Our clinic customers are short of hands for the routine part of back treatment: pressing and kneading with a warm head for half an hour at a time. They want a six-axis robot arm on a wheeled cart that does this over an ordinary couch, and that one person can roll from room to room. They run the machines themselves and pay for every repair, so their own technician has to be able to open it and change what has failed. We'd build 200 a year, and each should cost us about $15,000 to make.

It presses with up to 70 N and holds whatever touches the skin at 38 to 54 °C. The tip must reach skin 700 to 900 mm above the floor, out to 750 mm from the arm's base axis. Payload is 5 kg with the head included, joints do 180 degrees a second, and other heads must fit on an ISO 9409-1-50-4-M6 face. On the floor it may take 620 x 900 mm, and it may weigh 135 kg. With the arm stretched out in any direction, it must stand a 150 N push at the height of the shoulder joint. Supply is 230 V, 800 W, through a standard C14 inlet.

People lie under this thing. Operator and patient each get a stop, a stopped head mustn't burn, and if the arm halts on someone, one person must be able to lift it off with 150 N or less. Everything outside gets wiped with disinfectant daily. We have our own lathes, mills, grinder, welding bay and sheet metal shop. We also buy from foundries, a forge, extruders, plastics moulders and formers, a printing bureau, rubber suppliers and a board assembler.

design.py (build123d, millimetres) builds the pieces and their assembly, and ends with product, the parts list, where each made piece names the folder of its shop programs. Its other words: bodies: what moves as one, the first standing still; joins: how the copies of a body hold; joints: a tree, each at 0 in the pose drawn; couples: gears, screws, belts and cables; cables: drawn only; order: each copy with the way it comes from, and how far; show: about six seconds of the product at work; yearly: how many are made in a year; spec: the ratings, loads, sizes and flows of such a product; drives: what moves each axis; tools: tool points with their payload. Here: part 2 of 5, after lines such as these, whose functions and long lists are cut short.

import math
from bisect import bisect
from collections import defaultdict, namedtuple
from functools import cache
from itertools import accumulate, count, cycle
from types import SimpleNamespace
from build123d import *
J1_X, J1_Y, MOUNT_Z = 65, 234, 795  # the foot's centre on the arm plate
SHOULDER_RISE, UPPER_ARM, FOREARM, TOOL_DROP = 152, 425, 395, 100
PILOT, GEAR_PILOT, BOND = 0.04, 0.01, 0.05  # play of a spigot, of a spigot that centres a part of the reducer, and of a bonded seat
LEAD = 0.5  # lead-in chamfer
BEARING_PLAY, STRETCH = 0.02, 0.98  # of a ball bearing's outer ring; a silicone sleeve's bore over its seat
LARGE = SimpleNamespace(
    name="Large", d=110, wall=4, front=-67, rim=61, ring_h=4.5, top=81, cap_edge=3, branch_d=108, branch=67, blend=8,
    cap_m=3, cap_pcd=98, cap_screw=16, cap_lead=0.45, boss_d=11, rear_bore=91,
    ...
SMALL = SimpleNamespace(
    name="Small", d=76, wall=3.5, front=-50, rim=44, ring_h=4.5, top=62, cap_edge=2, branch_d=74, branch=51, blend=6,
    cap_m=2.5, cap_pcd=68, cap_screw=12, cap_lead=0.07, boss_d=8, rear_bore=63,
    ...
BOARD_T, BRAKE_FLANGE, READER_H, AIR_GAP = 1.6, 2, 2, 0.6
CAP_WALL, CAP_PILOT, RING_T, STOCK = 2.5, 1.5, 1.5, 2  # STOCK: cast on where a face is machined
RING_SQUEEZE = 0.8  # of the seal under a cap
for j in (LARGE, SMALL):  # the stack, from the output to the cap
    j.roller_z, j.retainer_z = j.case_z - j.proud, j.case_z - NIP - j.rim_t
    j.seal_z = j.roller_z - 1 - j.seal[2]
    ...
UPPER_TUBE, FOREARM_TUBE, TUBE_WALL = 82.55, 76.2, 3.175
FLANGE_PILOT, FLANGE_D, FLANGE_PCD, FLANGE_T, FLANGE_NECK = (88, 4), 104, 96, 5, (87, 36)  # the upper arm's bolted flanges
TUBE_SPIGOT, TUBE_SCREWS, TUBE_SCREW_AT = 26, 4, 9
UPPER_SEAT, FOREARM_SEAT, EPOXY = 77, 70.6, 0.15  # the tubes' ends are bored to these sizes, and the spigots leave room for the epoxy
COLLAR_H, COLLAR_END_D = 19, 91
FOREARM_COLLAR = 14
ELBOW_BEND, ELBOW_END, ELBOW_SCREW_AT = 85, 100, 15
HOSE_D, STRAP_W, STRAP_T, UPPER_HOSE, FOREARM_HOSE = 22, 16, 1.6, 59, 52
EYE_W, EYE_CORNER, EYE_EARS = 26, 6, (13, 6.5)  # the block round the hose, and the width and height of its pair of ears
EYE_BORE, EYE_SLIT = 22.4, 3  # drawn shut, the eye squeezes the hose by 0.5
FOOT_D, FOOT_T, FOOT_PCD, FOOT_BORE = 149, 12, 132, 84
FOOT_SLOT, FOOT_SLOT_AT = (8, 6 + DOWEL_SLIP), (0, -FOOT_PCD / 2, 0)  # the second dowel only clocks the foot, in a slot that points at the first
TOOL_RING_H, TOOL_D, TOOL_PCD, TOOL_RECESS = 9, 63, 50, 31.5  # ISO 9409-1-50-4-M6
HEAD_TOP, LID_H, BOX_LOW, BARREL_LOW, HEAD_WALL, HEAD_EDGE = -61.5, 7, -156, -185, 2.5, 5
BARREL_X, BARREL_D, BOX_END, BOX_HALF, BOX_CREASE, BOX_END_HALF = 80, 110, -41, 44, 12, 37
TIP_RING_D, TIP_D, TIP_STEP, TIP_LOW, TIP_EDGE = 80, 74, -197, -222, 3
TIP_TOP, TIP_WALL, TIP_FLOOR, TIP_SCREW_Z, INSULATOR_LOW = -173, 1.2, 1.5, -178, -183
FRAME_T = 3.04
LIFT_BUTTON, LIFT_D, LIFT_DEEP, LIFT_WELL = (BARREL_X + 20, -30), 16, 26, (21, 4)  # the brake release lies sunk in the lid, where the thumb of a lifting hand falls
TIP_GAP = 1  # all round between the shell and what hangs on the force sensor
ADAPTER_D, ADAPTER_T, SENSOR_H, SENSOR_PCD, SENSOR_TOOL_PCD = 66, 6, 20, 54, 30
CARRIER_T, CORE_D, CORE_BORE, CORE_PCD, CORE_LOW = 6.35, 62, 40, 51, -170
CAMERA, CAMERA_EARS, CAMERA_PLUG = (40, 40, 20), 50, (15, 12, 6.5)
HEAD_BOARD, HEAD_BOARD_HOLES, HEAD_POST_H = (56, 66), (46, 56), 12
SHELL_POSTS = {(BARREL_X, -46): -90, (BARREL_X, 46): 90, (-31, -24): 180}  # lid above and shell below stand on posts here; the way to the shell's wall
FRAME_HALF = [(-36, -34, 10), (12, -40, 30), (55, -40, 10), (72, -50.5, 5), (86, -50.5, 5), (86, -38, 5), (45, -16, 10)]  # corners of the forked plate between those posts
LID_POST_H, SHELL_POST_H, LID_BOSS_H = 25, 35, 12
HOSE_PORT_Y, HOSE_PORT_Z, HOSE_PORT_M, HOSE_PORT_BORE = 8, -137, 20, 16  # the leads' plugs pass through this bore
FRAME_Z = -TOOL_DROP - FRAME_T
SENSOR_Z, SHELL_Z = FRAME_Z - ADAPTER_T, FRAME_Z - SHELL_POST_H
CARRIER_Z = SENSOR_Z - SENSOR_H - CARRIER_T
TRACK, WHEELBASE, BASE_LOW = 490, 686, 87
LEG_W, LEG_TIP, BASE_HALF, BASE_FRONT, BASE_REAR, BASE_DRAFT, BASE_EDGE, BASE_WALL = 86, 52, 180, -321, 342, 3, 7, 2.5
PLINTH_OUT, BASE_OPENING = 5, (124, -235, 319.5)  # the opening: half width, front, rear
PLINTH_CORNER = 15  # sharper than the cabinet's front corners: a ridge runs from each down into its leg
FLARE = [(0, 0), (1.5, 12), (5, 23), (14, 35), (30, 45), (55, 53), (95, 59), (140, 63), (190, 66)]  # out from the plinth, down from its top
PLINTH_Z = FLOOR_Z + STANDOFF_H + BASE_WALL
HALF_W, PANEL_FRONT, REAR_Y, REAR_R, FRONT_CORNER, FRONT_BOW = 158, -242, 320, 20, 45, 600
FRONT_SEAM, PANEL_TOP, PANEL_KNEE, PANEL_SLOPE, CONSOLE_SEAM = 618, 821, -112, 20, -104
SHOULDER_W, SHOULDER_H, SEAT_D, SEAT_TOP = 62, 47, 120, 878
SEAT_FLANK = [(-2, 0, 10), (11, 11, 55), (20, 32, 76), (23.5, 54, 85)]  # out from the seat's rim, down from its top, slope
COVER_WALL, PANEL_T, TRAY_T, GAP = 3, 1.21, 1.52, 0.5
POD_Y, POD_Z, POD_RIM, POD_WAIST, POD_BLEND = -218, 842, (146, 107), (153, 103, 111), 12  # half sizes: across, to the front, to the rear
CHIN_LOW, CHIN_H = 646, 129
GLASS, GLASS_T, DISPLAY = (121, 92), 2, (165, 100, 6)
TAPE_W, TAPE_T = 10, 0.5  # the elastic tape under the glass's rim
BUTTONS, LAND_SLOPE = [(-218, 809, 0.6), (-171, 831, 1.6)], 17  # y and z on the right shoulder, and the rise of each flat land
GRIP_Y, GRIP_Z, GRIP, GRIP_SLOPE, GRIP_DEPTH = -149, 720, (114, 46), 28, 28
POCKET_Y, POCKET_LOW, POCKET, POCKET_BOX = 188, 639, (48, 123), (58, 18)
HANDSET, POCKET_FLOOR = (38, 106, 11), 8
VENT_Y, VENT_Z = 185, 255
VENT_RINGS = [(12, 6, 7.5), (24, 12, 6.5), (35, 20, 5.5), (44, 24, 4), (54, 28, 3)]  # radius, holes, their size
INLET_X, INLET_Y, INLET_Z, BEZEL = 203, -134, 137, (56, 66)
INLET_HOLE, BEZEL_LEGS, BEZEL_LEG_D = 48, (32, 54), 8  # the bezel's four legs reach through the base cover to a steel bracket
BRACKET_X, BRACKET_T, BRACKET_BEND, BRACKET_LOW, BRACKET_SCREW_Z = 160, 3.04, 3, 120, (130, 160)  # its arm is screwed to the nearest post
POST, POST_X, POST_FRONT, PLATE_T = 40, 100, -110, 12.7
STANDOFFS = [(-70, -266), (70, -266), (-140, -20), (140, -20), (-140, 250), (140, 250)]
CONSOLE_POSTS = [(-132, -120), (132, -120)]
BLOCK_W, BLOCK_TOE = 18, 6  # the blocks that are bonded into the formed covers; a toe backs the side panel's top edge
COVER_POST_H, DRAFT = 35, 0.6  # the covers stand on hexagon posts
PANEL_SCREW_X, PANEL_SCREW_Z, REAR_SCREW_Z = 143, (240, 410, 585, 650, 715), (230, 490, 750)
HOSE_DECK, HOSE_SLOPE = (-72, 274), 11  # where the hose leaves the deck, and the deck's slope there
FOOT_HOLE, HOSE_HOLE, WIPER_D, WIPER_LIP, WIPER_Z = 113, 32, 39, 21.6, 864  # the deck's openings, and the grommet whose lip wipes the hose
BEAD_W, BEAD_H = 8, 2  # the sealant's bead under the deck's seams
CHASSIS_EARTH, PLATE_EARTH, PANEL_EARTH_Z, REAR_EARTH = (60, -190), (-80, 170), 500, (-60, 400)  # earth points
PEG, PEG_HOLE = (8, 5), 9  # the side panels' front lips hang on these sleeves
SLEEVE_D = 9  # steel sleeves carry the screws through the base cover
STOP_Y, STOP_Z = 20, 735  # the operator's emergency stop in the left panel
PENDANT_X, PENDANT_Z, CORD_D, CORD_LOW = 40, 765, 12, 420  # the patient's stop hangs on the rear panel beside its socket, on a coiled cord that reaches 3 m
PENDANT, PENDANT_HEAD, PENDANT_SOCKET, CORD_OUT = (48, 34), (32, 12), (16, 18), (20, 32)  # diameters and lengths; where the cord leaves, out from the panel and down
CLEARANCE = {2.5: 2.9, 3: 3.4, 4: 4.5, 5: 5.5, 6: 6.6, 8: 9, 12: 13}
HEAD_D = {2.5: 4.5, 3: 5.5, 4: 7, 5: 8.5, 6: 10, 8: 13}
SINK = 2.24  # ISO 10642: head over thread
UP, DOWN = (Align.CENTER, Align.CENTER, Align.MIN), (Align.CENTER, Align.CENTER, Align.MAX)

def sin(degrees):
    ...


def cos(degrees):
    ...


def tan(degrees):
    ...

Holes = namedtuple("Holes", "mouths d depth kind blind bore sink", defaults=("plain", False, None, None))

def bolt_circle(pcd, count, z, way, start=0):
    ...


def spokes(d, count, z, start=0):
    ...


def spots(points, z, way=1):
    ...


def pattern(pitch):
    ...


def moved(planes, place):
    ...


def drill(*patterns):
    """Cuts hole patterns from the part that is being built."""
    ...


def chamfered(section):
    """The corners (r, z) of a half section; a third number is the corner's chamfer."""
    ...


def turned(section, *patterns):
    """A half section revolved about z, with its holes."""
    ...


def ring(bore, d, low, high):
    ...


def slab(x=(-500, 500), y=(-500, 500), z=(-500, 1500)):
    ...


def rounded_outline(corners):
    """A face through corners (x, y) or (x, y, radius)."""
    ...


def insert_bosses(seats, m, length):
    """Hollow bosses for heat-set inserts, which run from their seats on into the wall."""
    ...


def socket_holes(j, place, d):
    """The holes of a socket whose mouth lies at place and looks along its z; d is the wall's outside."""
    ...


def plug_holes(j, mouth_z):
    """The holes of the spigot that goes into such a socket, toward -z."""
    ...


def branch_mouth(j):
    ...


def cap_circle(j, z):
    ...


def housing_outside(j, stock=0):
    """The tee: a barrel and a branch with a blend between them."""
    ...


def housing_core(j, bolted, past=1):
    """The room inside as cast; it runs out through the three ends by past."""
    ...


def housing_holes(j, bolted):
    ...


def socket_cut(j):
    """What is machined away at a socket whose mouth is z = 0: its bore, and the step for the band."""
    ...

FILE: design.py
def make_housing(j, bolted=False):
    with BuildPart() as housing:
        add(housing_outside(j))
        add(housing_core(j, bolted), mode=Mode.SUBTRACT)
        add(turned([(0, j.front), (j.case_d / 2 + 0.25, j.front), (j.case_d / 2 + 0.25, j.ledge_z), (j.body_d / 2 + LEAD, j.ledge_z), (j.body_d / 2, j.ledge_z + LEAD),
                    (j.body_d / 2, j.ledge_z + j.ledge_t + 1), (0, j.ledge_z + j.ledge_t + 1)]), mode=Mode.SUBTRACT)
        add(turned([(0, j.rim), (j.d / 2 - RING_T, j.rim), (j.d / 2 - RING_T, j.rim - CAP_PILOT), (j.rear_bore / 2, j.rim - CAP_PILOT),
                    (j.rear_bore / 2, j.rim - j.cap_screw - 2), (0, j.rim - j.cap_screw - 2)]), mode=Mode.SUBTRACT)
        r, deep = FLANGE_PILOT[0] / 2, FLANGE_PILOT[1] + 0.5
        with Locations(branch_mouth(j)):
            add(turned([(0, 0), (r + LEAD, 0), (r, -LEAD), (r, -deep), (0, -deep)]) if bolted else socket_cut(j), mode=Mode.SUBTRACT)
        drill(*housing_holes(j, bolted))
    return housing.part


def cap_outside(j):
    low, r, lip = j.rim - CAP_PILOT, j.d / 2, j.d / 2 - RING_T - 0.05
    with BuildPart() as cap:
        add(turned([(0, low), (lip - j.cap_lead, low), (lip, j.cap_z), (r, j.cap_z), (r - (j.top - j.cap_z) * tan(1), j.top), (0, j.top)]))
        fillet(cap.edges().sort_by(Axis.Z)[-1], j.cap_edge)
    return cap.part


def cap_room(j):
    low, r = j.rim - CAP_PILOT, j.d / 2 - RING_T - 1.7
    roof, boss = j.top - CAP_WALL, HEAD_D[j.cap_m] / 2 + 1.8
    with BuildPart() as room:
        add(turned([(0, low), (r, low), (r - (roof - low) * tan(1), roof, 1), (0, roof)]))
        with BuildSketch(Plane.XY.offset(low)):
            with PolarLocations(j.cap_pcd / 2 + 2, 3):
                SlotOverall(2 * boss + 4, 2 * boss)
        extrude(amount=roof - low, taper=-0.7, mode=Mode.SUBTRACT)
    return room.part


def cap_wells(j):
    """The wells of the cap's three screws."""
    well, seat = HEAD_D[j.cap_m] / 2 + 0.2, j.cap_z + 1
    with BuildPart() as wells:
        with Locations(*cap_circle(j, 0)):
            add(turned([(0, seat), (well, seat), (well + 0.2, j.top + 1), (0, j.top + 1)]))
    return wells.part


def make_cap(j):
    low, hole = j.rim - CAP_PILOT, CLEARANCE[j.cap_m] / 2
    with BuildPart() as cap:
        add(cap_outside(j))
        add(cap_room(j), mode=Mode.SUBTRACT)
        add(cap_wells(j), mode=Mode.SUBTRACT)
        with Locations(*cap_circle(j, low)):
            Cone(hole + 0.1, hole, j.cap_z + 1 - low, align=UP, mode=Mode.SUBTRACT)
    return cap.part


def make_cap_ring(j):
    """The orange seal between housing and cap, squeezed by 15%."""
    return ring(j.d - 2 * RING_T, j.d, -RING_SQUEEZE / 2, j.ring_h + RING_SQUEEZE / 2)


def make_band(j):
    """The elastic band over the radial screws."""
    return ring(round(STRETCH * j.band_d, 1), j.branch_d, -j.band_w, 0)


# ================================================================ foot, links and elbow
FOOT_H = SHOULDER_RISE + LARGE.out_z
UPPER_START = LARGE.branch + FLANGE_NECK[1]
FOREARM_START = SMALL.branch + FOREARM_COLLAR


def foot_drawing():
    j, r = LARGE, LARGE.branch_d / 2
    return ([(FOOT_BORE / 2, 0, 1), (FOOT_D / 2, 0, LEAD), (FOOT_D / 2, FOOT_T, 1), (r, FOOT_T), (r, FOOT_H, LEAD), (j.socket_d / 2, FOOT_H, LEAD), (j.socket_d / 2, FOOT_H - j.socket),
             (FOOT_BORE / 2, FOOT_H - j.socket)],
            Holes(bolt_circle(FOOT_PCD, 4, 0, -1, 45), CLEARANCE[8], FOOT_T), Holes(bolt_circle(FOOT_PCD, 2, 0, -1, 90), 6, FOOT_T, "reamed"),
            *socket_holes(j, Pos(0, 0, FOOT_H), j.branch_d))


def make_foot():
    with BuildPart() as foot:
        add(turned(*foot_drawing()))
        with BuildSketch():
            with Locations(FOOT_SLOT_AT):
                SlotOverall(*FOOT_SLOT, rotation=90)
        extrude(amount=FOOT_T, mode=Mode.SUBTRACT)
    return foot.part


def tube_screws(d, z):
    return spokes(d, TUBE_SCREWS, z, 45)


def tube_flange_drawing():
    pilot, neck, spigot = (FLANGE_PILOT[0] - PILOT) / 2, FLANGE_NECK[0] / 2, (UPPER_SEAT - EPOXY) / 2
    end, bore = FLANGE_NECK[1] + TUBE_SPIGOT, 33
    return ([(39, -FLANGE_PILOT[1], 1), (pilot, -FLANGE_PILOT[1], LEAD), (pilot, 0), (FLANGE_D / 2, 0, 0.3), (FLANGE_D / 2, FLANGE_T, 0.3), (neck, FLANGE_T), (neck, FLANGE_NECK[1], 1),
             (spigot, FLANGE_NECK[1]), (spigot, end, 1), (bore, end, 1), (bore, FLANGE_NECK[1] - 5), (39, FLANGE_NECK[1] - 5)],
            Holes(bolt_circle(FLANGE_PCD, LARGE.bolts, 0, -1, 180 / LARGE.bolts), CLEARANCE[4], FLANGE_T),
            Holes(tube_screws(2 * spigot + 0.1, FLANGE_NECK[1] + TUBE_SCREW_AT), 4, spigot - bore + 0.5, "tapped"))


def make_tube_flange():
    return turned(*tube_flange_drawing())


def link_tube(d, seat_d, length, near, far):
    r, bore, seat, deep = d / 2, d / 2 - TUBE_WALL, seat_d / 2, TUBE_SPIGOT + 1
    return ([(seat, 0, LEAD), (r, 0, 0.3), (r, length, 0.3), (seat, length, LEAD), (seat, length - deep), (bore, length - deep), (bore, deep), (seat, deep)],
            Holes(tube_screws(d - 0.6, near) + tube_screws(d - 0.6, length - far), CLEARANCE[4], TUBE_WALL + 0.5, sink=SINK * 4))


def upper_tube_drawing():
    return link_tube(UPPER_TUBE, UPPER_SEAT, UPPER_ARM - 2 * UPPER_START, TUBE_SCREW_AT, TUBE_SCREW_AT)


def make_upper_tube():
    return turned(*upper_tube_drawing())


def forearm_tube_drawing():
    return link_tube(FOREARM_TUBE, FOREARM_SEAT, FOREARM - FOREARM_START - ELBOW_END, TUBE_SCREW_AT, ELBOW_SCREW_AT)


def make_forearm_tube():
    return turned(*forearm_tube_drawing())


FOREARM_SPIGOT = FOREARM_SEAT - EPOXY


def forearm_flange_drawing():
    j, plug, spigot = SMALL, (SMALL.socket_d - PILOT) / 2, FOREARM_SPIGOT / 2
    bore, end = j.socket_d / 2 - j.flange_rim, FOREARM_COLLAR + TUBE_SPIGOT
    low = 0.2 - j.socket  # short of the socket's floor, so that the flange seats on the mouth alone
    return ([(bore, low), (plug, low, LEAD), (plug, 0), (j.branch_d / 2, 0), (FOREARM_TUBE / 2, FOREARM_COLLAR - 3), (FOREARM_TUBE / 2, FOREARM_COLLAR, 0.3), (spigot, FOREARM_COLLAR),
             (spigot, end, 1), (bore + 3, end, 1), (bore + 3, 4), (bore, 4)],
            *plug_holes(j, 0), Holes(tube_screws(2 * spigot + 0.1, FOREARM_COLLAR + TUBE_SCREW_AT), 4, spigot - bore - 2.5, "tapped"))


def make_forearm_flange():
    return turned(*forearm_flange_drawing())


def make_collar():
    """The grey boot over the screws of a bolted flange."""
    r, neck, heads = LARGE.branch_d / 2, round(STRETCH * FLANGE_NECK[0] / 2, 1), FLANGE_T + 4.5
    with BuildPart() as collar:
        add(turned([(FLANGE_D / 2 + 0.3, 0), (r, 0), (r - 0.5, heads + 1), (COLLAR_END_D / 2, COLLAR_H), (neck, COLLAR_H), (neck, COLLAR_H - 1.5), (FLANGE_D / 2 + 0.15, heads)]))
    return collar.part


ELBOW_WALLS = (13, 13, 9, 5, 4.5, 4.5, 4.5, 6, 9.5)  # from the socket to the spigot
ELBOW_MOUTH = Plane.XY.offset(LARGE.branch)
ELBOW_OUT = Plane((ELBOW_END, 0, 0), x_dir=(0, 0, 1), z_dir=(1, 0, 0))


def elbow_bend(walls):
    """A quarter turn from the socket on z to the forearm on x, through circles that narrow as they go."""
    big, small, high = LARGE.branch_d / 2, FOREARM_TUBE / 2 + 0.9, LARGE.branch - LARGE.socket
    centres = []
    with BuildPart() as bend:
        for k, wall in enumerate(walls):
            a = 90 * k / (len(walls) - 1)
            outer = Vector(ELBOW_BEND - (ELBOW_BEND + big) * cos(a), 0, high - (high + small) * sin(a))
            inner = Vector(ELBOW_BEND - (ELBOW_BEND - big) * cos(a), 0, high - (high - small) * sin(a))
            centres.append((outer + inner) / 2)
            with BuildSketch(Plane(centres[-1], x_dir=inner - outer, z_dir=Vector(0, 1, 0).cross(inner - outer))):
                Circle((inner - outer).length / 2 - wall)
        sweep(path=Edge.make_spline(centres), multisection=True)
    return bend.part


def elbow_outside(stock=0):
    j, small = LARGE, FOREARM_TUBE / 2
    with BuildPart() as elbow:
        add(elbow_bend([0] * len(ELBOW_WALLS)))
        with BuildSketch(ELBOW_MOUTH.offset(stock)):
            Circle(j.branch_d / 2)
        extrude(amount=-j.socket - stock)
        spigot = small if stock else FOREARM_SPIGOT / 2
        with Locations(ELBOW_OUT):
            add(turned([(0, ELBOW_BEND - ELBOW_END), (small + 0.9, ELBOW_BEND - ELBOW_END), (small, 0), *[(spigot, 0)] * (not stock), (spigot, TUBE_SPIGOT + stock, 1), (0, TUBE_SPIGOT + stock)]))
    return elbow.part


def elbow_core(past=1):
    with BuildPart() as core:
        add(elbow_bend(ELBOW_WALLS))
        with BuildSketch(ELBOW_MOUTH.offset(-LARGE.socket)):
            Circle(LARGE.branch_d / 2 - ELBOW_WALLS[0])
        extrude(amount=LARGE.socket + past)
        with BuildSketch(ELBOW_MOUTH.offset(STOCK - LARGE.socket)):
            Circle(LARGE.socket_d / 2 - STOCK)
        extrude(amount=LARGE.socket - STOCK + past)
        with BuildSketch(ELBOW_OUT.offset(ELBOW_BEND - ELBOW_END)):
            Circle(FOREARM_TUBE / 2 + 0.9 - ELBOW_WALLS[-1])
        extrude(amount=ELBOW_END - ELBOW_BEND + TUBE_SPIGOT + past)
    return core.part


def elbow_holes():
    return *socket_holes(LARGE, ELBOW_MOUTH.location, LARGE.band_d), Holes(moved(tube_screws(FOREARM_SPIGOT + 0.1, ELBOW_SCREW_AT), ELBOW_OUT.location), 4, 6, "tapped")


def make_elbow():
    with BuildPart() as elbow:
        add(elbow_outside())
        add(elbow_core(), mode=Mode.SUBTRACT)
        with Locations(ELBOW_MOUTH):
            add(socket_cut(LARGE), mode=Mode.SUBTRACT)
        drill(*elbow_holes())
    return elbow.part


def saddle_screw(tube_d):
    return Plane((4, tube_d / 2 + STRAP_T + 3.5, 0), z_dir=(1, 0, 0))


def eye_screw(hose_at):
    return Plane((hose_at + EYE_W / 2 + EYE_EARS[1] / 2 - 0.3, EYE_EARS[0] / 2, 0), z_dir=(0, 1, 0))


def make_saddle(tube_d, hose_at):
    """A strap round the tube, drawn shut by a screw through two lugs a quarter turn from the hose; a second screw draws its slit eye shut on the hose."""
    r, seat, ear, top, half, eye = tube_d / 2, saddle_screw(tube_d), eye_screw(hose_at), hose_at + EYE_W / 2, EYE_W / 2, EYE_BORE / 2
    with BuildPart() as saddle:
        with BuildSketch():
            Circle(r + STRAP_T)
            add(rounded_outline(chamfered([(r - 3, -half), (top, -half, EYE_CORNER), (top, half, EYE_CORNER), (r - 3, half)])))
            with Locations((top, 0)):
                RectangleRounded(2 * EYE_EARS[1], EYE_EARS[0], 1.5)
            with Locations((-3, r + 4)):
                RectangleRounded(14, 10, 2)
            Circle(r, mode=Mode.SUBTRACT)
            with Locations((0, r)):
                Rectangle(1.2, 24, mode=Mode.SUBTRACT)
            with Locations((top, EYE_SLIT / 2)):
                Rectangle(HOSE_D, EYE_SLIT, mode=Mode.SUBTRACT)
        extrude(amount=STRAP_W / 2, both=True)
        with Locations((hose_at, 0, -STRAP_W / 2)):  # the eye, flared at both mouths
            add(turned([(0, 0), (eye + 0.6, 0), (eye, 3), (eye, STRAP_W - 3), (eye + 0.6, STRAP_W), (0, STRAP_W)]), mode=Mode.SUBTRACT)
        drill(Holes([seat], 3.2, 4), Holes([seat], 2.3, 14), Holes([ear], 3.2, EYE_EARS[0] / 2 - EYE_SLIT / 2), Holes([ear], 2.3, EYE_EARS[0]))
    return saddle.part


# ================================================================ head, in the frame of the crossing of J5 and J6
CORE_AT = Pos(BARREL_X, 0, 0)
HOSE_PORT = Plane((BOX_END + (HEAD_TOP - LID_H - HOSE_PORT_Z) * tan(DRAFT), HOSE_PORT_Y, HOSE_PORT_Z), x_dir=(-sin(DRAFT), 0, cos(DRAFT)), z_dir=(-cos(DRAFT), 0, -sin(DRAFT)))
SENSOR_SCREWS, SENSOR_TOOL_SCREWS = bolt_circle(SENSOR_PCD, 4, SENSOR_Z, -1, 22.5), bolt_circle(SENSOR_TOOL_PCD, 4, CARRIER_Z, -1, 45)
CAMERA_SCREWS = [(0, y) for y in (-CAMERA_EARS / 2, CAMERA_EARS / 2)]
HEAD_BOARD_POSTS = [(BARREL_X + x * HEAD_BOARD_HOLES[0] / 2, y * HEAD_BOARD_HOLES[1] / 2) for x in (-1, 1) for y in (-1, 1)]
TIP_FLOOR_Z = TIP_LOW + TIP_FLOOR
LIFT_SEAT = Plane((*LIFT_BUTTON, HEAD_TOP - LIFT_WELL[1]))


HEAD_SEAM = HEAD_TOP - LID_H
LID_SEATS = spots(SHELL_POSTS, LID_POST_H - TOOL_DROP, -1)


def head_form(inset, box_end, barrel_end):
    """The barrel and its side box, drafted from the lid's seam to these heights; inset gives the room inside."""
    half, end_half, edge = BOX_HALF - inset, BOX_END_HALF - inset, HEAD_EDGE - inset
    way = math.copysign(1, barrel_end - HEAD_SEAM)
    side = [(BOX_END + inset, -end_half, 8 - inset), (BOX_CREASE, -half, 30), (BARREL_X, -half)]
    with BuildPart() as box:
        extrude(Pos(0, 0, HEAD_SEAM) * rounded_outline(side + [(x, -y, *r) for x, y, *r in side[::-1]]), amount=box_end - HEAD_SEAM - way * inset, taper=DRAFT)
        fillet(box.faces().sort_by(Axis.Z)[-(way > 0)].edges().filter_by_position(Axis.X, BOX_END - 1, BARREL_X - 2), edge)
    with BuildPart() as form:
        with BuildSketch(Plane((BARREL_X, 0, HEAD_SEAM))):
            Circle(BARREL_D / 2 - inset)
        extrude(amount=barrel_end - HEAD_SEAM - way * inset, taper=DRAFT)
        fillet(form.faces().sort_by(Axis.Z)[-(way > 0)].edges(), edge)
        add(box.part)
    return form.part


def head_lid_outside():
    return head_form(0, HEAD_TOP, HEAD_TOP)


def head_lid_room():
    with BuildPart() as room:
        add(head_form(HEAD_WALL, HEAD_TOP, HEAD_TOP))
        add(insert_bosses(LID_SEATS, 3, LID_BOSS_H), mode=Mode.SUBTRACT)
        with Locations((0, 0, HEAD_TOP)):  # the tool flange passes here
            Cylinder(ADAPTER_D / 2 + 1, LID_H, align=DOWN)
    return room.part


def make_head_lid():
    with BuildPart() as lid:
        add([head_lid_outside(), insert_bosses(LID_SEATS, 3, LID_BOSS_H)])
        add(head_lid_room(), mode=Mode.SUBTRACT)
        with Locations(LIFT_SEAT.offset(-HEAD_WALL)):
            Cylinder(LIFT_WELL[0] / 2 + 2, LIFT_WELL[1] + 1, align=UP)
        drill(Holes(spots([LIFT_BUTTON], HEAD_TOP), LIFT_D + 0.4, LIFT_WELL[1] + HEAD_WALL, bore=LIFT_WELL))
    return lid.part


def head_shell_outside():
    """With the wells of its three screws."""
    well = SHELL_Z - 3 - BARREL_LOW
    with BuildPart() as outside:
        add(head_form(0, BOX_LOW, BARREL_LOW))
        with Locations(*spots(SHELL_POSTS, BARREL_LOW)):
            add(turned([(0, -1), (3.1 + well * tan(DRAFT), -1), (3.1, well), (CLEARANCE[3] / 2, well), (CLEARANCE[3] / 2, well + 3), (0, well + 3)]), mode=Mode.SUBTRACT)
    return outside.part


def head_shell_room():
    with BuildPart() as room:
        add(head_form(HEAD_WALL, BOX_LOW, BARREL_LOW))
        with BuildSketch(Plane.XY.offset(SHELL_Z)):  # the screws' bosses, joined to the wall
            for at, way in SHELL_POSTS.items():
                with Locations(Location(at, way) * Pos(2.3, 0)):
                    SlotCenterToCenter(4.6, 9.6)
        extrude(amount=BARREL_LOW - SHELL_Z, taper=-DRAFT, mode=Mode.SUBTRACT)
        with Locations((BARREL_X, 0, BARREL_LOW)):  # the tip's opening
            Cylinder(TIP_RING_D / 2 + TIP_GAP, HEAD_WALL, align=UP)
        with BuildSketch(Plane.XY.offset(BOX_LOW)):  # the camera's window
            RectangleRounded(CAMERA[0] + 2 * TIP_GAP, CAMERA[1] + 2 * TIP_GAP, 4 + TIP_GAP)
        extrude(amount=HEAD_WALL)
    return room.part


def head_shell_holes():
    return Holes([HOSE_PORT], HOSE_PORT_M, HEAD_WALL + 0.5)


def make_head_shell():
    with BuildPart() as shell:
        add(head_shell_outside())
        add(head_shell_room(), mode=Mode.SUBTRACT)
        drill(head_shell_holes())
    return shell.part


def head_frame_outline():
    """Clamped between tool flange and adapter, it carries lid, shell and hose, so that none of them bears on the force sensor."""
    with BuildSketch() as outline:
        add(rounded_outline(FRAME_HALF + [(x, -y, r) for x, y, r in FRAME_HALF[::-1]]))
        Circle(TOOL_RECESS / 2 + 0.1, mode=Mode.SUBTRACT)
        with PolarLocations(TOOL_PCD / 2, 4, 45):
            Circle(CLEARANCE[6] / 2, mode=Mode.SUBTRACT)
        with Locations((TOOL_PCD / 2, 0)):  # the dowel
            Circle(3.1, mode=Mode.SUBTRACT)
        with Locations(*[(seat.origin.X, seat.origin.Y) for seat in SENSOR_SCREWS]):  # room for their tips
            Circle(CLEARANCE[4] / 2, mode=Mode.SUBTRACT)
        with Locations(*SHELL_POSTS):
            Circle(CLEARANCE[3] / 2, mode=Mode.SUBTRACT)
    return outline.sketch


def make_head_frame():
    with BuildPart() as frame:
        extrude(head_frame_outline(), amount=FRAME_T)
    return frame.part


def tool_adapter_drawing():
    pilot = (TOOL_RECESS - PILOT) / 2
    return ([(6, SENSOR_Z, 1), (ADAPTER_D / 2, SENSOR_Z, LEAD), (ADAPTER_D / 2, FRAME_Z, LEAD), (pilot, FRAME_Z), (pilot, 4 - TOOL_DROP, LEAD), (6, 4 - TOOL_DROP, 1)],
            Holes(bolt_circle(TOOL_PCD, 4, SENSOR_Z, -1, 45), CLEARANCE[6], ADAPTER_T, sink=SINK * 6), Holes(SENSOR_SCREWS, 4, ADAPTER_T, "tapped"),
            Holes(bolt_circle(TOOL_PCD, 1, SENSOR_Z, -1), 6.1, ADAPTER_T))


def make_tool_adapter():
    return turned(*tool_adapter_drawing())


def make_force_sensor():
    low = SENSOR_Z - SENSOR_H
    return turned([(0, low), (20, low), (20, low + 2), (ADAPTER_D / 2, low + 2, 1), (ADAPTER_D / 2, SENSOR_Z, LEAD), (0, SENSOR_Z)],
                  Holes([p.offset(SENSOR_H - 2) for p in SENSOR_SCREWS], CLEARANCE[4], SENSOR_H - 2, bore=(7.5, 8)), Holes([p.offset(-CARRIER_T) for p in SENSOR_TOOL_SCREWS], 4, 8))


def carrier_outline():
    with BuildSketch() as outline:
        start, end, half = -CAMERA[0] / 2, BARREL_X + HEAD_BOARD[1] / 2, HEAD_BOARD[1] / 2
        add(rounded_outline([(start, -half, 15), (end, -half, 8), (end, half, 8), (start, half, 15)]))
        with Locations((BARREL_X, 0)):
            Circle(15, mode=Mode.SUBTRACT)
        with Locations((38, 0)):  # the way of the leads
            SlotOverall(26, 12, rotation=90, mode=Mode.SUBTRACT)
    return outline.sketch


def core_circle(z):
    return bolt_circle(CORE_PCD, 4, z, 1)

def carrier_holes():
    return (Holes(SENSOR_TOOL_SCREWS, CLEARANCE[4], CARRIER_T, sink=SINK * 4), Holes(moved(bolt_circle(CORE_PCD, 4, CARRIER_Z, -1), CORE_AT), CLEARANCE[4], CARRIER_T),
            Holes(spots(CAMERA_SCREWS + HEAD_BOARD_POSTS, CARRIER_Z, -1), 3, CARRIER_T, "tapped"))


def make_carrier():
    with BuildPart() as carrier:
        extrude(Pos(0, 0, CARRIER_Z) * carrier_outline(), amount=CARRIER_T)
        drill(*carrier_holes())
    return carrier.part


def head_core_drawing():
    return ([(CORE_BORE / 2, CORE_LOW, LEAD), (CORE_D / 2, CORE_LOW, LEAD), (CORE_D / 2, CARRIER_Z, LEAD), (CORE_BORE / 2, CARRIER_Z, LEAD)],
            Holes(core_circle(CARRIER_Z), CLEARANCE[4], CARRIER_Z - CORE_LOW))


def make_head_core():
    return turned(*head_core_drawing())


def tip_circle(d=TIP_RING_D):
    return spokes(d, 4, TIP_SCREW_Z, 45)


def insulator_drawing():
    """Its rim takes the tip's thrust."""
    low, plug, rim, pilot = INSULATOR_LOW, TIP_RING_D / 2 - TIP_WALL - 0.05, TIP_RING_D / 2, CORE_BORE / 2 - 0.1
    return ([(12, low, LEAD), (plug, low, LEAD), (plug, TIP_TOP), (rim, TIP_TOP), (rim, CORE_LOW, LEAD), (pilot, CORE_LOW), (pilot, CORE_LOW + 3, LEAD), (12, CORE_LOW + 3, LEAD)],
            Holes(core_circle(CORE_LOW), 4, CORE_LOW - low, "tapped"), Holes(tip_circle(2 * plug), 3, 8, "tapped", True))


def make_insulator():
    return turned(*insulator_drawing())


def tip_drawing():
    """A thin aluminium cup that spreads the heat and stores little: 60 J/K with its heater."""
    upper, lower = TIP_RING_D / 2 - TIP_WALL, TIP_D / 2 - TIP_WALL
    return ([(0, TIP_LOW), (TIP_D / 2, TIP_LOW, LEAD), (TIP_D / 2, TIP_STEP), (TIP_RING_D / 2, TIP_STEP, 1), (TIP_RING_D / 2, TIP_TOP, 0.2), (upper, TIP_TOP, 0.3),
             (upper, TIP_STEP + TIP_FLOOR), (lower, TIP_STEP + TIP_FLOOR), (lower, TIP_FLOOR_Z, 1.5), (0, TIP_FLOOR_Z)],
            Holes(tip_circle(), CLEARANCE[3], TIP_WALL + 0.5))


def make_tip():
    """Its edge is rounded, to glide on the skin."""
    section, holes = tip_drawing()
    with BuildPart() as tip:
        add(turned([corner[:2] if corner[1] == TIP_LOW else corner for corner in section], holes))
        fillet(tip.faces().sort_by(Axis.Z)[0].edges(), TIP_EDGE)
    return tip.part


def make_lift_button():
    """With the socket of its four-core lead in its back."""
    r = LIFT_D / 2
    return turned([(0, -LIFT_DEEP), (r - 1, -LIFT_DEEP), (r - 1, -12), (r, -12), (r, 0), (r + 1.5, 0), (r + 1.5, 1.5, 0.6), (r - 1.5, 1.5), (r - 1.5, 0.8), (r - 2, 0.8), (r - 2, 1.8), (0, 1.8)])


def make_heater():
    with BuildPart() as heater:
        add(ring(32, 58, 0, 1.5))
        with Locations((22, 0, 1.5)):  # its lead patch
            Box(8, 12, 2, align=UP)
    return heater.part


def make_cut_out():
    with BuildPart() as switch:
        Cylinder(8, 11, align=UP)
        with Locations((0, -5, 11), (0, 5, 11)):
            Box(4.8, 0.8, 7, align=UP)
    return switch.part


def make_thermistor():
    with BuildPart() as probe:
        Box(4, 8, 3, align=UP)
    return probe.part


def make_camera():
    with BuildPart() as camera:
        Box(*CAMERA, align=DOWN)
        fillet(camera.edges().filter_by(Axis.Z), 4)
        with BuildSketch():
            SlotCenterToCenter(CAMERA_EARS, 8, rotation=90)
        extrude(amount=-2.5)
        with Locations((CAMERA[0] / 2, 0, -CAMERA[2] / 2)):  # its USB-C plug, toward the barrel
            Box(*CAMERA_PLUG, align=(Align.MIN, Align.CENTER, Align.CENTER))
        drill(Holes(spots(CAMERA_SCREWS, 0), CLEARANCE[3], 2.5), Holes(spots([(0, -9), (0, 9)], -CAMERA[2], -1), 10, 1))
    return camera.part


def make_head_board():
    with BuildPart() as board:
        Box(*HEAD_BOARD, BOARD_T, align=UP)
        with GridLocations(*HEAD_BOARD_HOLES, 2, 2):
            Hole(1.6)
    return board.part


HOSE_ELBOW_OUT, HOSE_ELBOW_H = 14, 20


def make_hose_elbow():
    """Its thread goes into the wall at z = 0; the hose leaves along +x. It grips the hose and the leads in it."""
    with BuildPart() as fitting:
        Cylinder(HOSE_PORT_M / 2, HEAD_WALL + 4, align=DOWN)
        Cylinder(HOSE_PORT_M / 2 + 2, HOSE_ELBOW_OUT, align=UP)
        with Locations(Plane((0, 0, HOSE_ELBOW_OUT), z_dir=(1, 0, 0))):
            add(turned([(0, -13), (12.5, -13, 4), (12.5, HOSE_ELBOW_H), (0, HOSE_ELBOW_H)]))
            add(turned([(0, -9), (9, -9), (9, HOSE_ELBOW_H - 5), (HOSE_D / 2, HOSE_ELBOW_H - 5), (HOSE_D / 2, HOSE_ELBOW_H), (0, HOSE_ELBOW_H)]), mode=Mode.SUBTRACT)
        with Locations((0, 0, HOSE_ELBOW_OUT)):
            Cylinder(HOSE_PORT_BORE / 2, HOSE_ELBOW_OUT + HEAD_WALL + 4, align=DOWN, mode=Mode.SUBTRACT)
    return fitting.part


# ================================================================ covers of the cart
BOW_Y = PANEL_FRONT + math.sqrt((FRONT_BOW - FRONT_CORNER) ** 2 - (HALF_W - FRONT_CORNER) ** 2)  # centre of the front's bow
BOW_HALF = math.degrees(math.asin((HALF_W - FRONT_CORNER) / (FRONT_BOW - FRONT_CORNER)))
SCREEN = Plane((0, POD_Y, POD_Z), x_dir=(1, 0, 0), z_dir=(0, -sin(PANEL_SLOPE), cos(PANEL_SLOPE)))


def cabinet_plan(out=0.0, front_corner=FRONT_CORNER):
    """The cabinet seen from above, grown by out: a bowed front between two corners, straight sides, round rear corners."""
    x, corner, bow, rear = HALF_W + out, front_corner + out, FRONT_BOW + out, REAR_R + out
    half = math.degrees(math.asin((x - corner) / (bow - corner)))
    tangent, front = (bow * sin(half), BOW_Y - bow * cos(half)), BOW_Y - (bow - corner) * cos(half)
    with BuildSketch() as plan:
        with BuildLine():
            RadiusArc((-tangent[0], tangent[1]), tangent, -bow)
            Line((x - rear, REAR_Y + out), (rear - x, REAR_Y + out))
            for side in (1, -1):
                RadiusArc((side * tangent[0], tangent[1]), (side * x, front), -side * corner)
                Line((side * x, front), (side * x, REAR_Y - REAR_R))
                RadiusArc((side * x, REAR_Y - REAR_R), (side * (x - rear), REAR_Y + out), -side * rear)
        make_face()
    return plan.sketch


def base_corners(inset=0.0):
    """The base seen from above: four legs at 45 degrees with hollow sides between them."""
    half, tip, quarter = LEG_W / 2 - inset, LEG_TIP - inset, {}
    for end, edge, bay in ((-1, -BASE_FRONT - inset, 200), (1, BASE_REAR - inset, 150)):
        inner = (TRACK / 2 + (tip - half) * sin(45), WHEELBASE / 2 + (tip + half) * sin(45))
        outer = (TRACK / 2 + (tip + half) * sin(45), WHEELBASE / 2 + (tip - half) * sin(45))
        side = BASE_HALF - inset
        points = [(inner[0] - inner[1] + edge, edge, bay + inset), (*inner, 18 - inset), (*outer, 18 - inset), (side, outer[1] - outer[0] + side, 110 + inset)]
        quarter[end] = [(x, end * y, r) for x, y, r in points]
    right = quarter[-1] + quarter[1][::-1]
    return right + [(-x, y, r) for x, y, r in right[::-1]]


@cache
def base_form(wall=0.0):
    """The base's outer form, or with wall the room under it: a plinth that flares out into the legs, cut by a drafted skirt."""
    flare = Edge.make_spline([Vector(out, -down) for out, down in FLARE], tangents=[Vector(sin(BASE_DRAFT + 1), -cos(BASE_DRAFT + 1)), Vector(1, -0.05)])
    stations = [flare.position_at(t) + flare.tangent_at(t).cross(Vector(0, 0, 1)) * wall for t in ((k / 16) ** 1.6 for k in range(17))]
    low = BASE_LOW - 5
    with BuildPart() as form:
        loft([Pos(0, 0, PLINTH_Z + p.Y) * cabinet_plan(PLINTH_OUT + p.X, PLINTH_CORNER) for p in stations])
        extrude(form.faces().sort_by(Axis.Z)[0], amount=60)
        loft([Pos(0, 0, z) * rounded_outline(base_corners(wall + (z - BASE_LOW) * tan(BASE_DRAFT))) for z in (low, PLINTH_Z + 5)], ruled=True, mode=Mode.INTERSECT)
        skirt = [f for f in form.faces() if f.bounding_box().min.Z < low + 1 < f.bounding_box().max.Z]
        fillet([e for f in skirt for e in f.edges() if e.bounding_box().min.Z > BASE_LOW + 10], BASE_EDGE - wall)
        split(bisect_by=Plane.XY.offset(PLINTH_Z - wall - 1e-3), keep=Keep.BOTTOM)
        fillet(form.faces().sort_by(Axis.Z)[-1].edges(), PLINTH_OUT - wall)
    return form.part


INLET = Plane((INLET_X, INLET_Y, INLET_Z), x_dir=(0, 1, 0), z_dir=(1, 0, 0))
BRACKET_AT = Plane((BRACKET_X, INLET_Y, INLET_Z), x_dir=(0, -1, 0), z_dir=(-1, 0, 0))
BRACKET_ARM = INLET_Y - POST_FRONT - POST / 2  # where the arm lies on the post, in the bracket's frame
BRACKET_SCREWS = [Plane((BRACKET_ARM - BRACKET_T, z - INLET_Z, BRACKET_X - POST_X), z_dir=(-1, 0, 0)) for z in BRACKET_SCREW_Z]
BRACKET_REACH = BRACKET_X - POST_X + POST / 2 - 2
BEZEL_SCREWS = moved(spots(pattern(BEZEL_LEGS), 0), BRACKET_AT.location)


def base_opening():
    half, front, rear = BASE_OPENING
    return rounded_outline([(-half, front, 5), (half, front, 5), (half, rear, 5), (-half, rear, 5)])


def base_holes():
    skirt = INLET.offset(BASE_HALF - INLET_X)
    return Holes(spots(STANDOFFS, PLINTH_Z), SLEEVE_D + 0.5, BASE_WALL), Holes([skirt], INLET_HOLE, 24), Holes(moved(spots(pattern(BEZEL_LEGS), 0), skirt.location), BEZEL_LEG_D + 0.5, 24)


def make_base_cover():
    with BuildPart() as cover:
        add(base_form())
        split(bisect_by=Plane.XY.offset(BASE_LOW), keep=Keep.TOP)
        add(base_form(BASE_WALL), mode=Mode.SUBTRACT)
        extrude(Pos(0, 0, PLINTH_Z - BASE_WALL - 0.5) * base_opening(), amount=BASE_WALL + 1, mode=Mode.SUBTRACT)
        drill(*base_holes())
    return cover.part


def make_inlet_bezel():
    w, h = BEZEL[0] / 2, BEZEL[1] / 2
    outline = rounded_outline([(w, 0, 10), (w - 7, h, 7), (7 - w, h, 7), (-w, 0, 10), (7 - w, -h, 7), (w - 7, -h, 7)])
    with BuildPart() as bezel:
        extrude(INLET.location * outline, amount=-42)
        fillet(bezel.faces().sort_by(Axis.X)[-1].edges(), 2)
        add(base_form(), mode=Mode.SUBTRACT)
        with Locations(*BEZEL_SCREWS):
            Cylinder(BEZEL_LEG_D / 2, BASE_HALF - BRACKET_X + 1, align=DOWN)
        with Locations(INLET):  # cut-out of the IEC 60320 C14 inlet
            Box(27.5, 47.5, 100, mode=Mode.SUBTRACT)
        drill(Holes(moved(spots([(-20, 0), (20, 0)], 0), INLET.location), 2.3, 13, blind=True), Holes(BEZEL_SCREWS, 2.7, 13, blind=True))
    return bezel.part


def bracket_face():
    """The bracket behind the bezel, as far as its bend."""
    half, bend, low = BEZEL[1] / 2, BRACKET_ARM + BRACKET_BEND, BRACKET_LOW - INLET_Z
    with BuildSketch() as face:
        add(rounded_outline([(half, half, 5), (bend, half), (bend, low), (-half, low, 2), (-half, -half, 5), (half, -half, 5)]))
        Circle(INLET_HOLE / 2, mode=Mode.SUBTRACT)
        with Locations(*pattern(BEZEL_LEGS)):
            Circle(2, mode=Mode.SUBTRACT)
    return face.sketch


def make_inlet_bracket():
    t, x, bend = BRACKET_T, BRACKET_ARM, BRACKET_ARM + BRACKET_BEND + 1
    arm = rounded_outline([(bend, 0), (bend, t), (x, t, BRACKET_BEND), (x, BRACKET_REACH), (x - t, BRACKET_REACH), (x - t, 0, BRACKET_BEND + t)])
    with BuildPart() as bracket:
        extrude(bracket_face(), amount=t)
        extrude(Plane.XZ.offset(-BEZEL[1] / 2).location * arm, amount=BEZEL[1] / 2 + INLET_Z - BRACKET_LOW)
        drill(Holes(BRACKET_SCREWS, CLEARANCE[6], t))
    return bracket.part


def front_fixings(heights):
    return [Plane((x, PANEL_FRONT, z), z_dir=(0, 1, 0)) for x in (-PANEL_SCREW_X, PANEL_SCREW_X) for z in heights]


def front_bosses(heights):
    """Hollow bosses inside the console, for the screws of the side panels' pegs."""
    with BuildPart() as bosses:
        with Locations(*front_fixings(heights)):
            add(turned([(1.4, 0), (3.6, 0), (3.6 + 45 * tan(DRAFT), -45), (0, -45), (0, -29), (1.1, -29)]))
    return bosses.part


def drafted_ends(low, high):
    """What lies between a floor and a roof that lean together toward the front."""
    lean = 120 * tan(DRAFT)
    with BuildPart() as wedge:
        with BuildSketch(Plane.YZ):
            add(rounded_outline([(PANEL_FRONT, low), (PANEL_FRONT, high), (PANEL_FRONT - 120, high - lean), (PANEL_FRONT - 120, low + lean)]))
        extrude(amount=HALF_W + 10, both=True)
    return wedge.part


def front_plan(wall=0.0):
    with BuildSketch() as plan:
        add(cabinet_plan(-wall))
        split(bisect_by=Plane.XZ.offset(-PANEL_FRONT))
    return plan.sketch


def front_rib_outline():
    """Floor and roof of the lower front."""
    with BuildSketch() as outline:
        add(front_plan(COVER_WALL))
        with Locations(*STANDOFFS[:2]):
            Circle(SLEEVE_D / 2 + 0.25, mode=Mode.SUBTRACT)
    return outline.sketch


def make_front_rib():
    with BuildPart() as rib:
        extrude(front_rib_outline(), amount=COVER_WALL)
    return rib.part


def make_peg_block():
    """Bonded into the lower front's corner, for the screw of a side panel's peg."""
    with BuildPart() as block:
        with BuildSketch():
            add(front_plan(COVER_WALL))
            with Locations((PANEL_SCREW_X - 6, PANEL_FRONT)):
                Rectangle(2 * BLOCK_W, BLOCK_W, align=(Align.MIN, Align.MAX), mode=Mode.INTERSECT)
        extrude(amount=BLOCK_W / 2, both=True)
        drill(Holes(front_fixings([0])[1:], 2.8, 12, blind=True))
    return block.part


def make_lower_front():
    with BuildPart() as front:
        with BuildSketch(Plane.XY.offset(PLINTH_Z)):
            add(front_plan())
            add(cabinet_plan(-COVER_WALL), mode=Mode.SUBTRACT)
            split(bisect_by=Plane.XZ.offset(GAP - PANEL_FRONT))
        extrude(amount=FRONT_SEAM - GAP / 2 - PLINTH_Z)
    return front.part


def blend(a, b, size):
    """The nearer of two surfaces, with a fillet of about size between them."""
    return min(a, b) - max(size - abs(a - b), 0) ** 2 / (4 * size)


def outside_plan(x, y):
    """How far a point lies outside the cabinet's front and sides."""
    x, corner = abs(x), HALF_W - FRONT_CORNER
    if y > PANEL_FRONT:
        return max(x - HALF_W, y - CONSOLE_SEAM - 2 * SHOULDER_W)
    if x < (BOW_Y - y) * tan(BOW_HALF):
        return math.hypot(x, y - BOW_Y) - FRONT_BOW
    return math.hypot(x - corner, y - PANEL_FRONT) - FRONT_CORNER


def outside_console(x, y, z):
    """How far a point lies outside the console: the cabinet with its round shoulders, blended with the screen's pod, whose underside is the chin."""
    plan = outside_plan(x, y)
    height = z - blend(PANEL_TOP, PANEL_TOP + (y - PANEL_KNEE) * tan(PANEL_SLOPE), 4)
    across, up = max(plan + SHOULDER_W, 0) / SHOULDER_W, max(height, 0) / SHOULDER_H
    round_off = math.hypot(across, up)
    cabinet = (round_off - 1) * round_off / math.hypot(across / SHOULDER_W, up / SHOULDER_H) if round_off else -SHOULDER_H
    below = min(max((POD_Z + (y - POD_Y) * tan(PANEL_SLOPE) - z) / 60, 0), 1)
    flare = below * (2 - below)
    half_w, half_l = (rim + (waist - rim) * flare for rim, waist in zip(POD_RIM, (POD_WAIST[0], POD_WAIST[1 if y < POD_Y else 2])))
    full = 2.7
    reach = (abs(x / half_w) ** full + abs((y - POD_Y) / half_l) ** full) ** (1 / full)
    wall = (reach - 1) * reach ** (full - 1) / math.hypot(abs(x / half_w) ** (full - 1) / half_w, abs((y - POD_Y) / half_l) ** (full - 1) / half_l) if reach > 0.3 else -POD_WAIST[1]
    chin = (math.hypot(x / HALF_W, max(CHIN_LOW + CHIN_H - z + 0.6 * plan, 0) / CHIN_H) - 1) * CHIN_H * 0.85
    return blend(cabinet, -blend(-wall, -chin, POD_BLEND), POD_BLEND)


def console_point(start, way, wall=0.0):
    """Where a ray from inside meets the console's skin, or with wall its inner face."""
    near, far = 0, 400
    for _ in range(18):
        mid = (near + far) / 2
        near, far = (mid, far) if outside_console(*(s + mid * w for s, w in zip(start, way))) < -wall else (near, mid)
    return Vector(start) + Vector(way) * near


@cache
def console_form(wall=0.0):
    """Lofted through rings, from below the front seam up to the screen's plane."""
    low, heart, count, around = FRONT_SEAM - 10 - wall, (0, POD_Y, 740), 50, 36
    top = tuple(SCREEN.offset(-wall).from_local_coords((0, -wall * tan(PANEL_SLOPE), 0)))
    ribs = []
    for k in range(around + 1):
        a = 90 - 180 * k / around
        way = (cos(a), sin(a), 0)
        ends = console_point((0, POD_Y, low), way, wall), console_point(top, (cos(a), sin(a), sin(a) * tan(PANEL_SLOPE)), wall)
        first, last = (math.degrees(math.atan2(p.Z - heart[2], math.hypot(p.X, p.Y - POD_Y))) for p in ends)
        fine = [ends[0], *(console_point(heart, (way[0] * cos(e), way[1] * cos(e), sin(e)), wall) for e in (first + (last - first) * i / 120 for i in range(1, 120))), ends[1]]
        run = [0, *accumulate((q - p).length for p, q in zip(fine, fine[1:]))]
        marks = [(bisect(run, s := run[-1] * (1 - (1 - i / count) ** 1.25)) - 1, s) for i in range(1, count)]
        ribs.append([fine[0], *(fine[i] + (fine[i + 1] - fine[i]) * ((s - run[i]) / (run[i + 1] - run[i])) for i, s in marks), fine[-1]])
    ribs += [[Vector(-p.X, p.Y, p.Z) for p in rib] for rib in ribs[-2:0:-1]]
    return Solid.make_loft([Wire([Edge.make_spline(list(points), periodic=True, parameters=list(range(2 * around + 1)))]) for points in zip(*ribs)])


def button_seats():
    seats = []
    for y, z, rise in BUTTONS:
        p = console_point((0, y, z), (1, 0, 0))
        normal = Vector(*(outside_console(*(p + d)) - outside_console(*(p - d)) for d in (Vector(4, 0, 0), Vector(0, 4, 0), Vector(0, 0, 4)))).normalized()
        seats.append(Plane(p + normal * rise, z_dir=normal))
    return seats


def button_land(wall=0.0):
    r, reach = 11.5 + wall / 2, 12
    return turned([(0, -wall), (r, -wall), (r + reach, -wall - reach * tan(LAND_SLOPE)), (r + reach, -wall - reach), (0, -wall - reach)])


def glass_outline(grow=0.0):
    with BuildSketch() as outline:
        with BuildLine():
            Spline([((GLASS[0] + grow) * math.copysign(abs(cos(a)) ** 0.7, cos(a)), (GLASS[1] + grow) * math.copysign(abs(sin(a)) ** 0.7, sin(a))) for a in range(5, 360, 10)], periodic=True)
        make_face()
    return outline.sketch


def panel_outline(grow=0.0, low=PLINTH_Z + GAP, front=PANEL_FRONT):
    """The white panel seen from the side, as (y, z)."""
    top, knee = PANEL_TOP + grow, PANEL_KNEE - grow * tan(PANEL_SLOPE / 2)
    return rounded_outline([(front, low), (REAR_Y + 5, low), (REAR_Y + 5, top), (knee, top, 30), (front, top - (knee - front) * tan(PANEL_SLOPE), 35)])


def cover_seats(places):
    return spots(places, MOUNT_Z + COVER_POST_H, -1)


def panel_opening(side):
    """What the side panel takes from the console."""
    with BuildPart() as opening:
        extrude(Plane.YZ.offset(side * (HALF_W - 10)).location * panel_outline(GAP), amount=side * 70)
    return opening.part


@cache
def console_outside():
    """Between its two seams, with the recess of the glass and the display's window."""
    with BuildPart() as outside:
        add(console_form())
        fillet(outside.faces().filter_by(GeomType.PLANE).sort_by(Axis.Z)[-1].edges(), 4)
        add(slab(y=(PANEL_FRONT, CONSOLE_SEAM - GAP), z=(FRONT_SEAM + GAP / 2, 1000)) + drafted_ends(FRONT_SEAM + GAP / 2, 1000), mode=Mode.INTERSECT)
        for seat in button_seats():
            add(seat.location * button_land())
        loft([SCREEN.offset(-GLASS_T - TAPE_T).location * glass_outline(0.3), SCREEN.offset(0.5).location * glass_outline(1.5)], ruled=True, mode=Mode.SUBTRACT)
        with BuildSketch(SCREEN.offset(1 - GLASS_T)):
            RectangleRounded(DISPLAY[0] + 10, DISPLAY[1] + 12, 5)
        extrude(amount=COVER_WALL + 2, dir=(0, 0, -1), mode=Mode.SUBTRACT)
    return outside.part


@cache
def console_room():
    """The inside, with the floor under the glass, the lands of the buttons and the bosses."""
    with BuildPart() as room:
        add(console_form(COVER_WALL))
        loft([SCREEN.offset(-GLASS_T - COVER_WALL).location * glass_outline(0.5), SCREEN.offset(-2).location * glass_outline(9.5)], ruled=True, mode=Mode.SUBTRACT)
        with Locations(*button_seats()):
            add(button_land(COVER_WALL))
        add([front_bosses([z for z in PANEL_SCREW_Z if z > FRONT_SEAM]), insert_bosses(cover_seats(CONSOLE_POSTS), 4, 40)], mode=Mode.SUBTRACT)
        fillet(room.faces().filter_by(SCREEN).sort_by(Axis(SCREEN.origin, SCREEN.z_dir))[-1].outer_wire().edges(), COVER_WALL / 2)
    return room.part


def console_holes():
    return Holes(button_seats(), 19.5, COVER_WALL + 0.5)


def make_console():
    with BuildPart() as console:
        add(console_outside())
        add(console_room(), mode=Mode.SUBTRACT)
        add([panel_opening(1), panel_opening(-1)], mode=Mode.SUBTRACT)
        drill(console_holes())
    return console.part


def deck_seat(wall):
    flank = [(SEAT_D / 2 + out - wall * sin(slope), SEAT_TOP - down - wall * cos(slope)) for out, down, slope in SEAT_FLANK]
    with BuildPart() as seat:
        with BuildSketch(Plane.XZ):
            with BuildLine():
                Spline(flank, tangents=[(cos(slope), -sin(slope)) for *_, slope in SEAT_FLANK])
                Polyline(flank[-1], (0, flank[-1][1]), (0, flank[0][1]), flank[0])
            make_face()
        revolve(axis=Axis.Z)
    return seat.part


@cache
def deck_form(wall=0.0):
    """The deck with its round shoulders and the arm's raised seat; it starts well ahead of the console's seam."""
    front = CONSOLE_SEAM - 2 * SHOULDER_W
    with BuildPart() as form:
        for a in range(0, 91, 10):
            inset = SHOULDER_W - (SHOULDER_W - wall) * cos(a)
            with BuildSketch(Plane.XY.offset(PANEL_TOP + (SHOULDER_H - wall) * sin(a))):
                with Locations((0, (front + REAR_Y) / 2)):
                    RectangleRounded(2 * (HALF_W - inset), REAR_Y - front - 2 * inset, REAR_R - wall)
        loft()
        with Locations((J1_X, J1_Y, 0)):
            add(deck_seat(wall))
    return form.part


DECK_SPAN, DECK_END_SPAN = (CONSOLE_SEAM, J1_Y - GAP / 2), (J1_Y + GAP / 2, REAR_Y + 5)


def deck_piece(span):
    """One formed shell is cut into deck and deck end."""
    with BuildPart() as deck:
        add(deck_form())
        add(slab(y=span, z=(PANEL_TOP + GAP, 1000)), mode=Mode.INTERSECT)
        add(deck_form(COVER_WALL), mode=Mode.SUBTRACT)
        for at, d in (((J1_X, J1_Y), FOOT_HOLE), (HOSE_DECK, HOSE_HOLE)):
            with Locations((*at, PANEL_TOP)):
                Cylinder(d / 2, SEAT_TOP + 1 - PANEL_TOP, align=UP, mode=Mode.SUBTRACT)
    return deck.part


def make_deck():
    return deck_piece(DECK_SPAN)


def make_deck_end():
    return deck_piece(DECK_END_SPAN)


def make_deck_block(post, toe=False):
    """Bonded under the deck's shoulder above this post, for the post's heat-set insert."""
    x, y, low, panel = *post, MOUNT_Z + COVER_POST_H, HALF_W - PANEL_T - 0.3 - post[0]
    with BuildPart() as block:
        with Locations((-BLOCK_W / 2, -BLOCK_W / 2, 0)):
            Box(BLOCK_W + 12 * toe, BLOCK_W, SHOULDER_H, align=Align.MIN)
        add(Pos(-x, -y, -low) * deck_form(COVER_WALL), mode=Mode.INTERSECT)
        if toe:
            back, front, top = BLOCK_W / 2 + 6, BLOCK_W / 2 + 12, PANEL_TOP - low
            with BuildSketch(Plane.XZ):
                add(rounded_outline(chamfered([(back, 0), (back, top - BLOCK_TOE), (panel, top - BLOCK_TOE, 1), (panel, top), (front, top), (front, 0)])))
            extrude(amount=BLOCK_W / 2, both=True)
        drill(Holes(spots([(0, 0)], 0, -1), 5, 10))
    return block.part


def seam_bead(y):
    """Sealant that fills a seam across the deck, and laps under both of its edges."""
    def skin(wall):
        return section(deck_form(wall), Plane.XZ.offset(-y), mode=Mode.PRIVATE)

    with BuildPart() as bead:
        extrude(skin(0.3) - skin(COVER_WALL + BEAD_H / 2), amount=GAP / 2, both=True)
        extrude(skin(COVER_WALL) - skin(COVER_WALL + BEAD_H), amount=BEAD_W / 2, both=True)
        split(bisect_by=Plane.XY.offset(PANEL_TOP + GAP))
    return bead.part


def make_front_seam_seal():
    return seam_bead(CONSOLE_SEAM - GAP / 2)


def make_rear_seam_seal():
    """It runs on round the arm's foot."""
    with BuildPart() as seal:
        add(seam_bead(J1_Y))
        with Locations((J1_X, J1_Y, SEAT_TOP)):
            Cylinder(FOOT_HOLE / 2 - 1, 20, mode=Mode.SUBTRACT)
            add(ring(LARGE.branch_d, FOOT_HOLE, -COVER_WALL - BEAD_H - 0.5, 0))
    return seal.part


def make_hose_wiper():
    """As it lies in the deck's curve."""
    lip, mouth, high = WIPER_LIP / 2, HOSE_HOLE / 2 - 2, SHOULDER_H / 2
    with BuildPart() as wiper:
        with Locations((*HOSE_DECK, WIPER_Z)):
            add(turned([(lip, -0.3), (mouth, -1.5), (mouth, -high), (WIPER_D / 2, -high), (WIPER_D / 2, high), (mouth, high), (mouth, 1.5), (lip, 0.3)]), rotation=(-HOSE_SLOPE, 0, 0))
        add(deck_form(-1), mode=Mode.INTERSECT)
        add([deck_form(COVER_WALL + BEAD_H), make_deck_end()], mode=Mode.SUBTRACT)
    return wiper.part


RETURN_X, FRONT_LIP_X, FRONT_LIP_TOP, PANEL_BEND = 86, 135, 745, 1.5  # the side panels' flanges


def grip_place(side):
    return Plane((side * HALF_W, GRIP_Y, GRIP_Z), x_dir=(0, cos(GRIP_SLOPE), sin(GRIP_SLOPE)), z_dir=(side, 0, 0))


POCKET_AT = Plane((HALF_W, POCKET_Y, POCKET_LOW), x_dir=(0, 1, 0), z_dir=(1, 0, 0))
POCKET_SCREWS = [(-13, POCKET_FLOOR / 2), (13, POCKET_FLOOR / 2)]


def panel_cutouts(side):
    """The openings of a side panel, as (y, z)."""
    with BuildSketch() as cutouts:
        with Locations((GRIP_Y, GRIP_Z)):
            SlotOverall(GRIP[0] - 4.6, GRIP[1] - 4.6, rotation=GRIP_SLOPE)
        if side > 0:
            with Locations((VENT_Y, VENT_Z)):
                for radius, count, d in VENT_RINGS:
                    with PolarLocations(radius, count):
                        Circle(d / 2)
            with Locations(*[(POCKET_Y + x, POCKET_LOW + y) for x, y in POCKET_SCREWS]):
                Circle(1.6)
        else:
            with Locations((STOP_Y, STOP_Z)):
                Circle(22.3 / 2)
    return cutouts.sketch


def rear_screws(y, sides=(-1, 1)):
    return [Plane((side * POST_X, y, z), z_dir=(0, 1, 0)) for side in sides for z in REAR_SCREW_Z]


def lip_holes():
    """Heights and sizes of the holes in a side panel's front lip: for the pegs, and for the earth stud."""
    return [(z, PEG_HOLE) for z in PANEL_SCREW_Z] + [(PANEL_EARTH_Z, 4)]


def make_side_panel(side):
    t, bend_y = PANEL_T, PANEL_FRONT + PANEL_BEND + PANEL_T
    section = rounded_outline([(FRONT_LIP_X, PANEL_FRONT), (HALF_W, PANEL_FRONT, PANEL_BEND + t), (HALF_W, REAR_Y, REAR_R), (RETURN_X, REAR_Y), (RETURN_X, REAR_Y - t),
                               (HALF_W - t, REAR_Y - t, REAR_R - t), (HALF_W - t, PANEL_FRONT + t, PANEL_BEND), (FRONT_LIP_X, PANEL_FRONT + t)])
    with BuildSketch(Plane.YZ) as blank:
        add(panel_outline(front=bend_y))
        with Locations((bend_y, PLINTH_Z + GAP)):
            Rectangle(10, FRONT_LIP_TOP - PLINTH_Z - GAP, align=(Align.MAX, Align.MIN))
        add(panel_cutouts(side), mode=Mode.SUBTRACT)
    with BuildPart() as panel:
        extrude(section, amount=PANEL_TOP + 1)
        extrude(blank.sketch, amount=HALF_W + 1, dir=(1, 0, 0), mode=Mode.INTERSECT)
        drill(Holes(rear_screws(REAR_Y, [1]), 6, t), *[Holes([Plane((PANEL_SCREW_X, PANEL_FRONT + t, z), z_dir=(0, 1, 0))], d, t) for z, d in lip_holes()])
        if side < 0:
            mirror(about=Plane.YZ, mode=Mode.REPLACE)
    return panel.part


REAR_PANEL_W = 2 * POST_X + 28
REAR_PANEL_AT = Plane((0, REAR_Y, 0), x_dir=(-1, 0, 0), z_dir=(0, 1, 0))


def rear_panel_outline():
    """The service panel with its air inlets."""
    with BuildSketch() as outline:
        with Locations((0, (PLINTH_Z + GAP + PANEL_TOP) / 2)):
            RectangleRounded(REAR_PANEL_W, PANEL_TOP - PLINTH_Z - GAP, 4)
        with Locations(*[(x, z) for x in (-POST_X, POST_X) for z in REAR_SCREW_Z]):
            Circle(3, mode=Mode.SUBTRACT)
        with Locations((-REAR_EARTH[0], REAR_EARTH[1])):
            Circle(2, mode=Mode.SUBTRACT)
        with Locations((PENDANT_X, PENDANT_Z)):
            Circle(PENDANT_SOCKET[0] / 2 + 0.2, mode=Mode.SUBTRACT)
        with Locations((0, 620)):
            with GridLocations(70, 12, 2, 16):
                SlotOverall(60, 4, mode=Mode.SUBTRACT)
    return outline.sketch


def make_rear_panel():
    with BuildPart() as panel:
        extrude(rear_panel_outline(), amount=PANEL_T)
    return panel.part
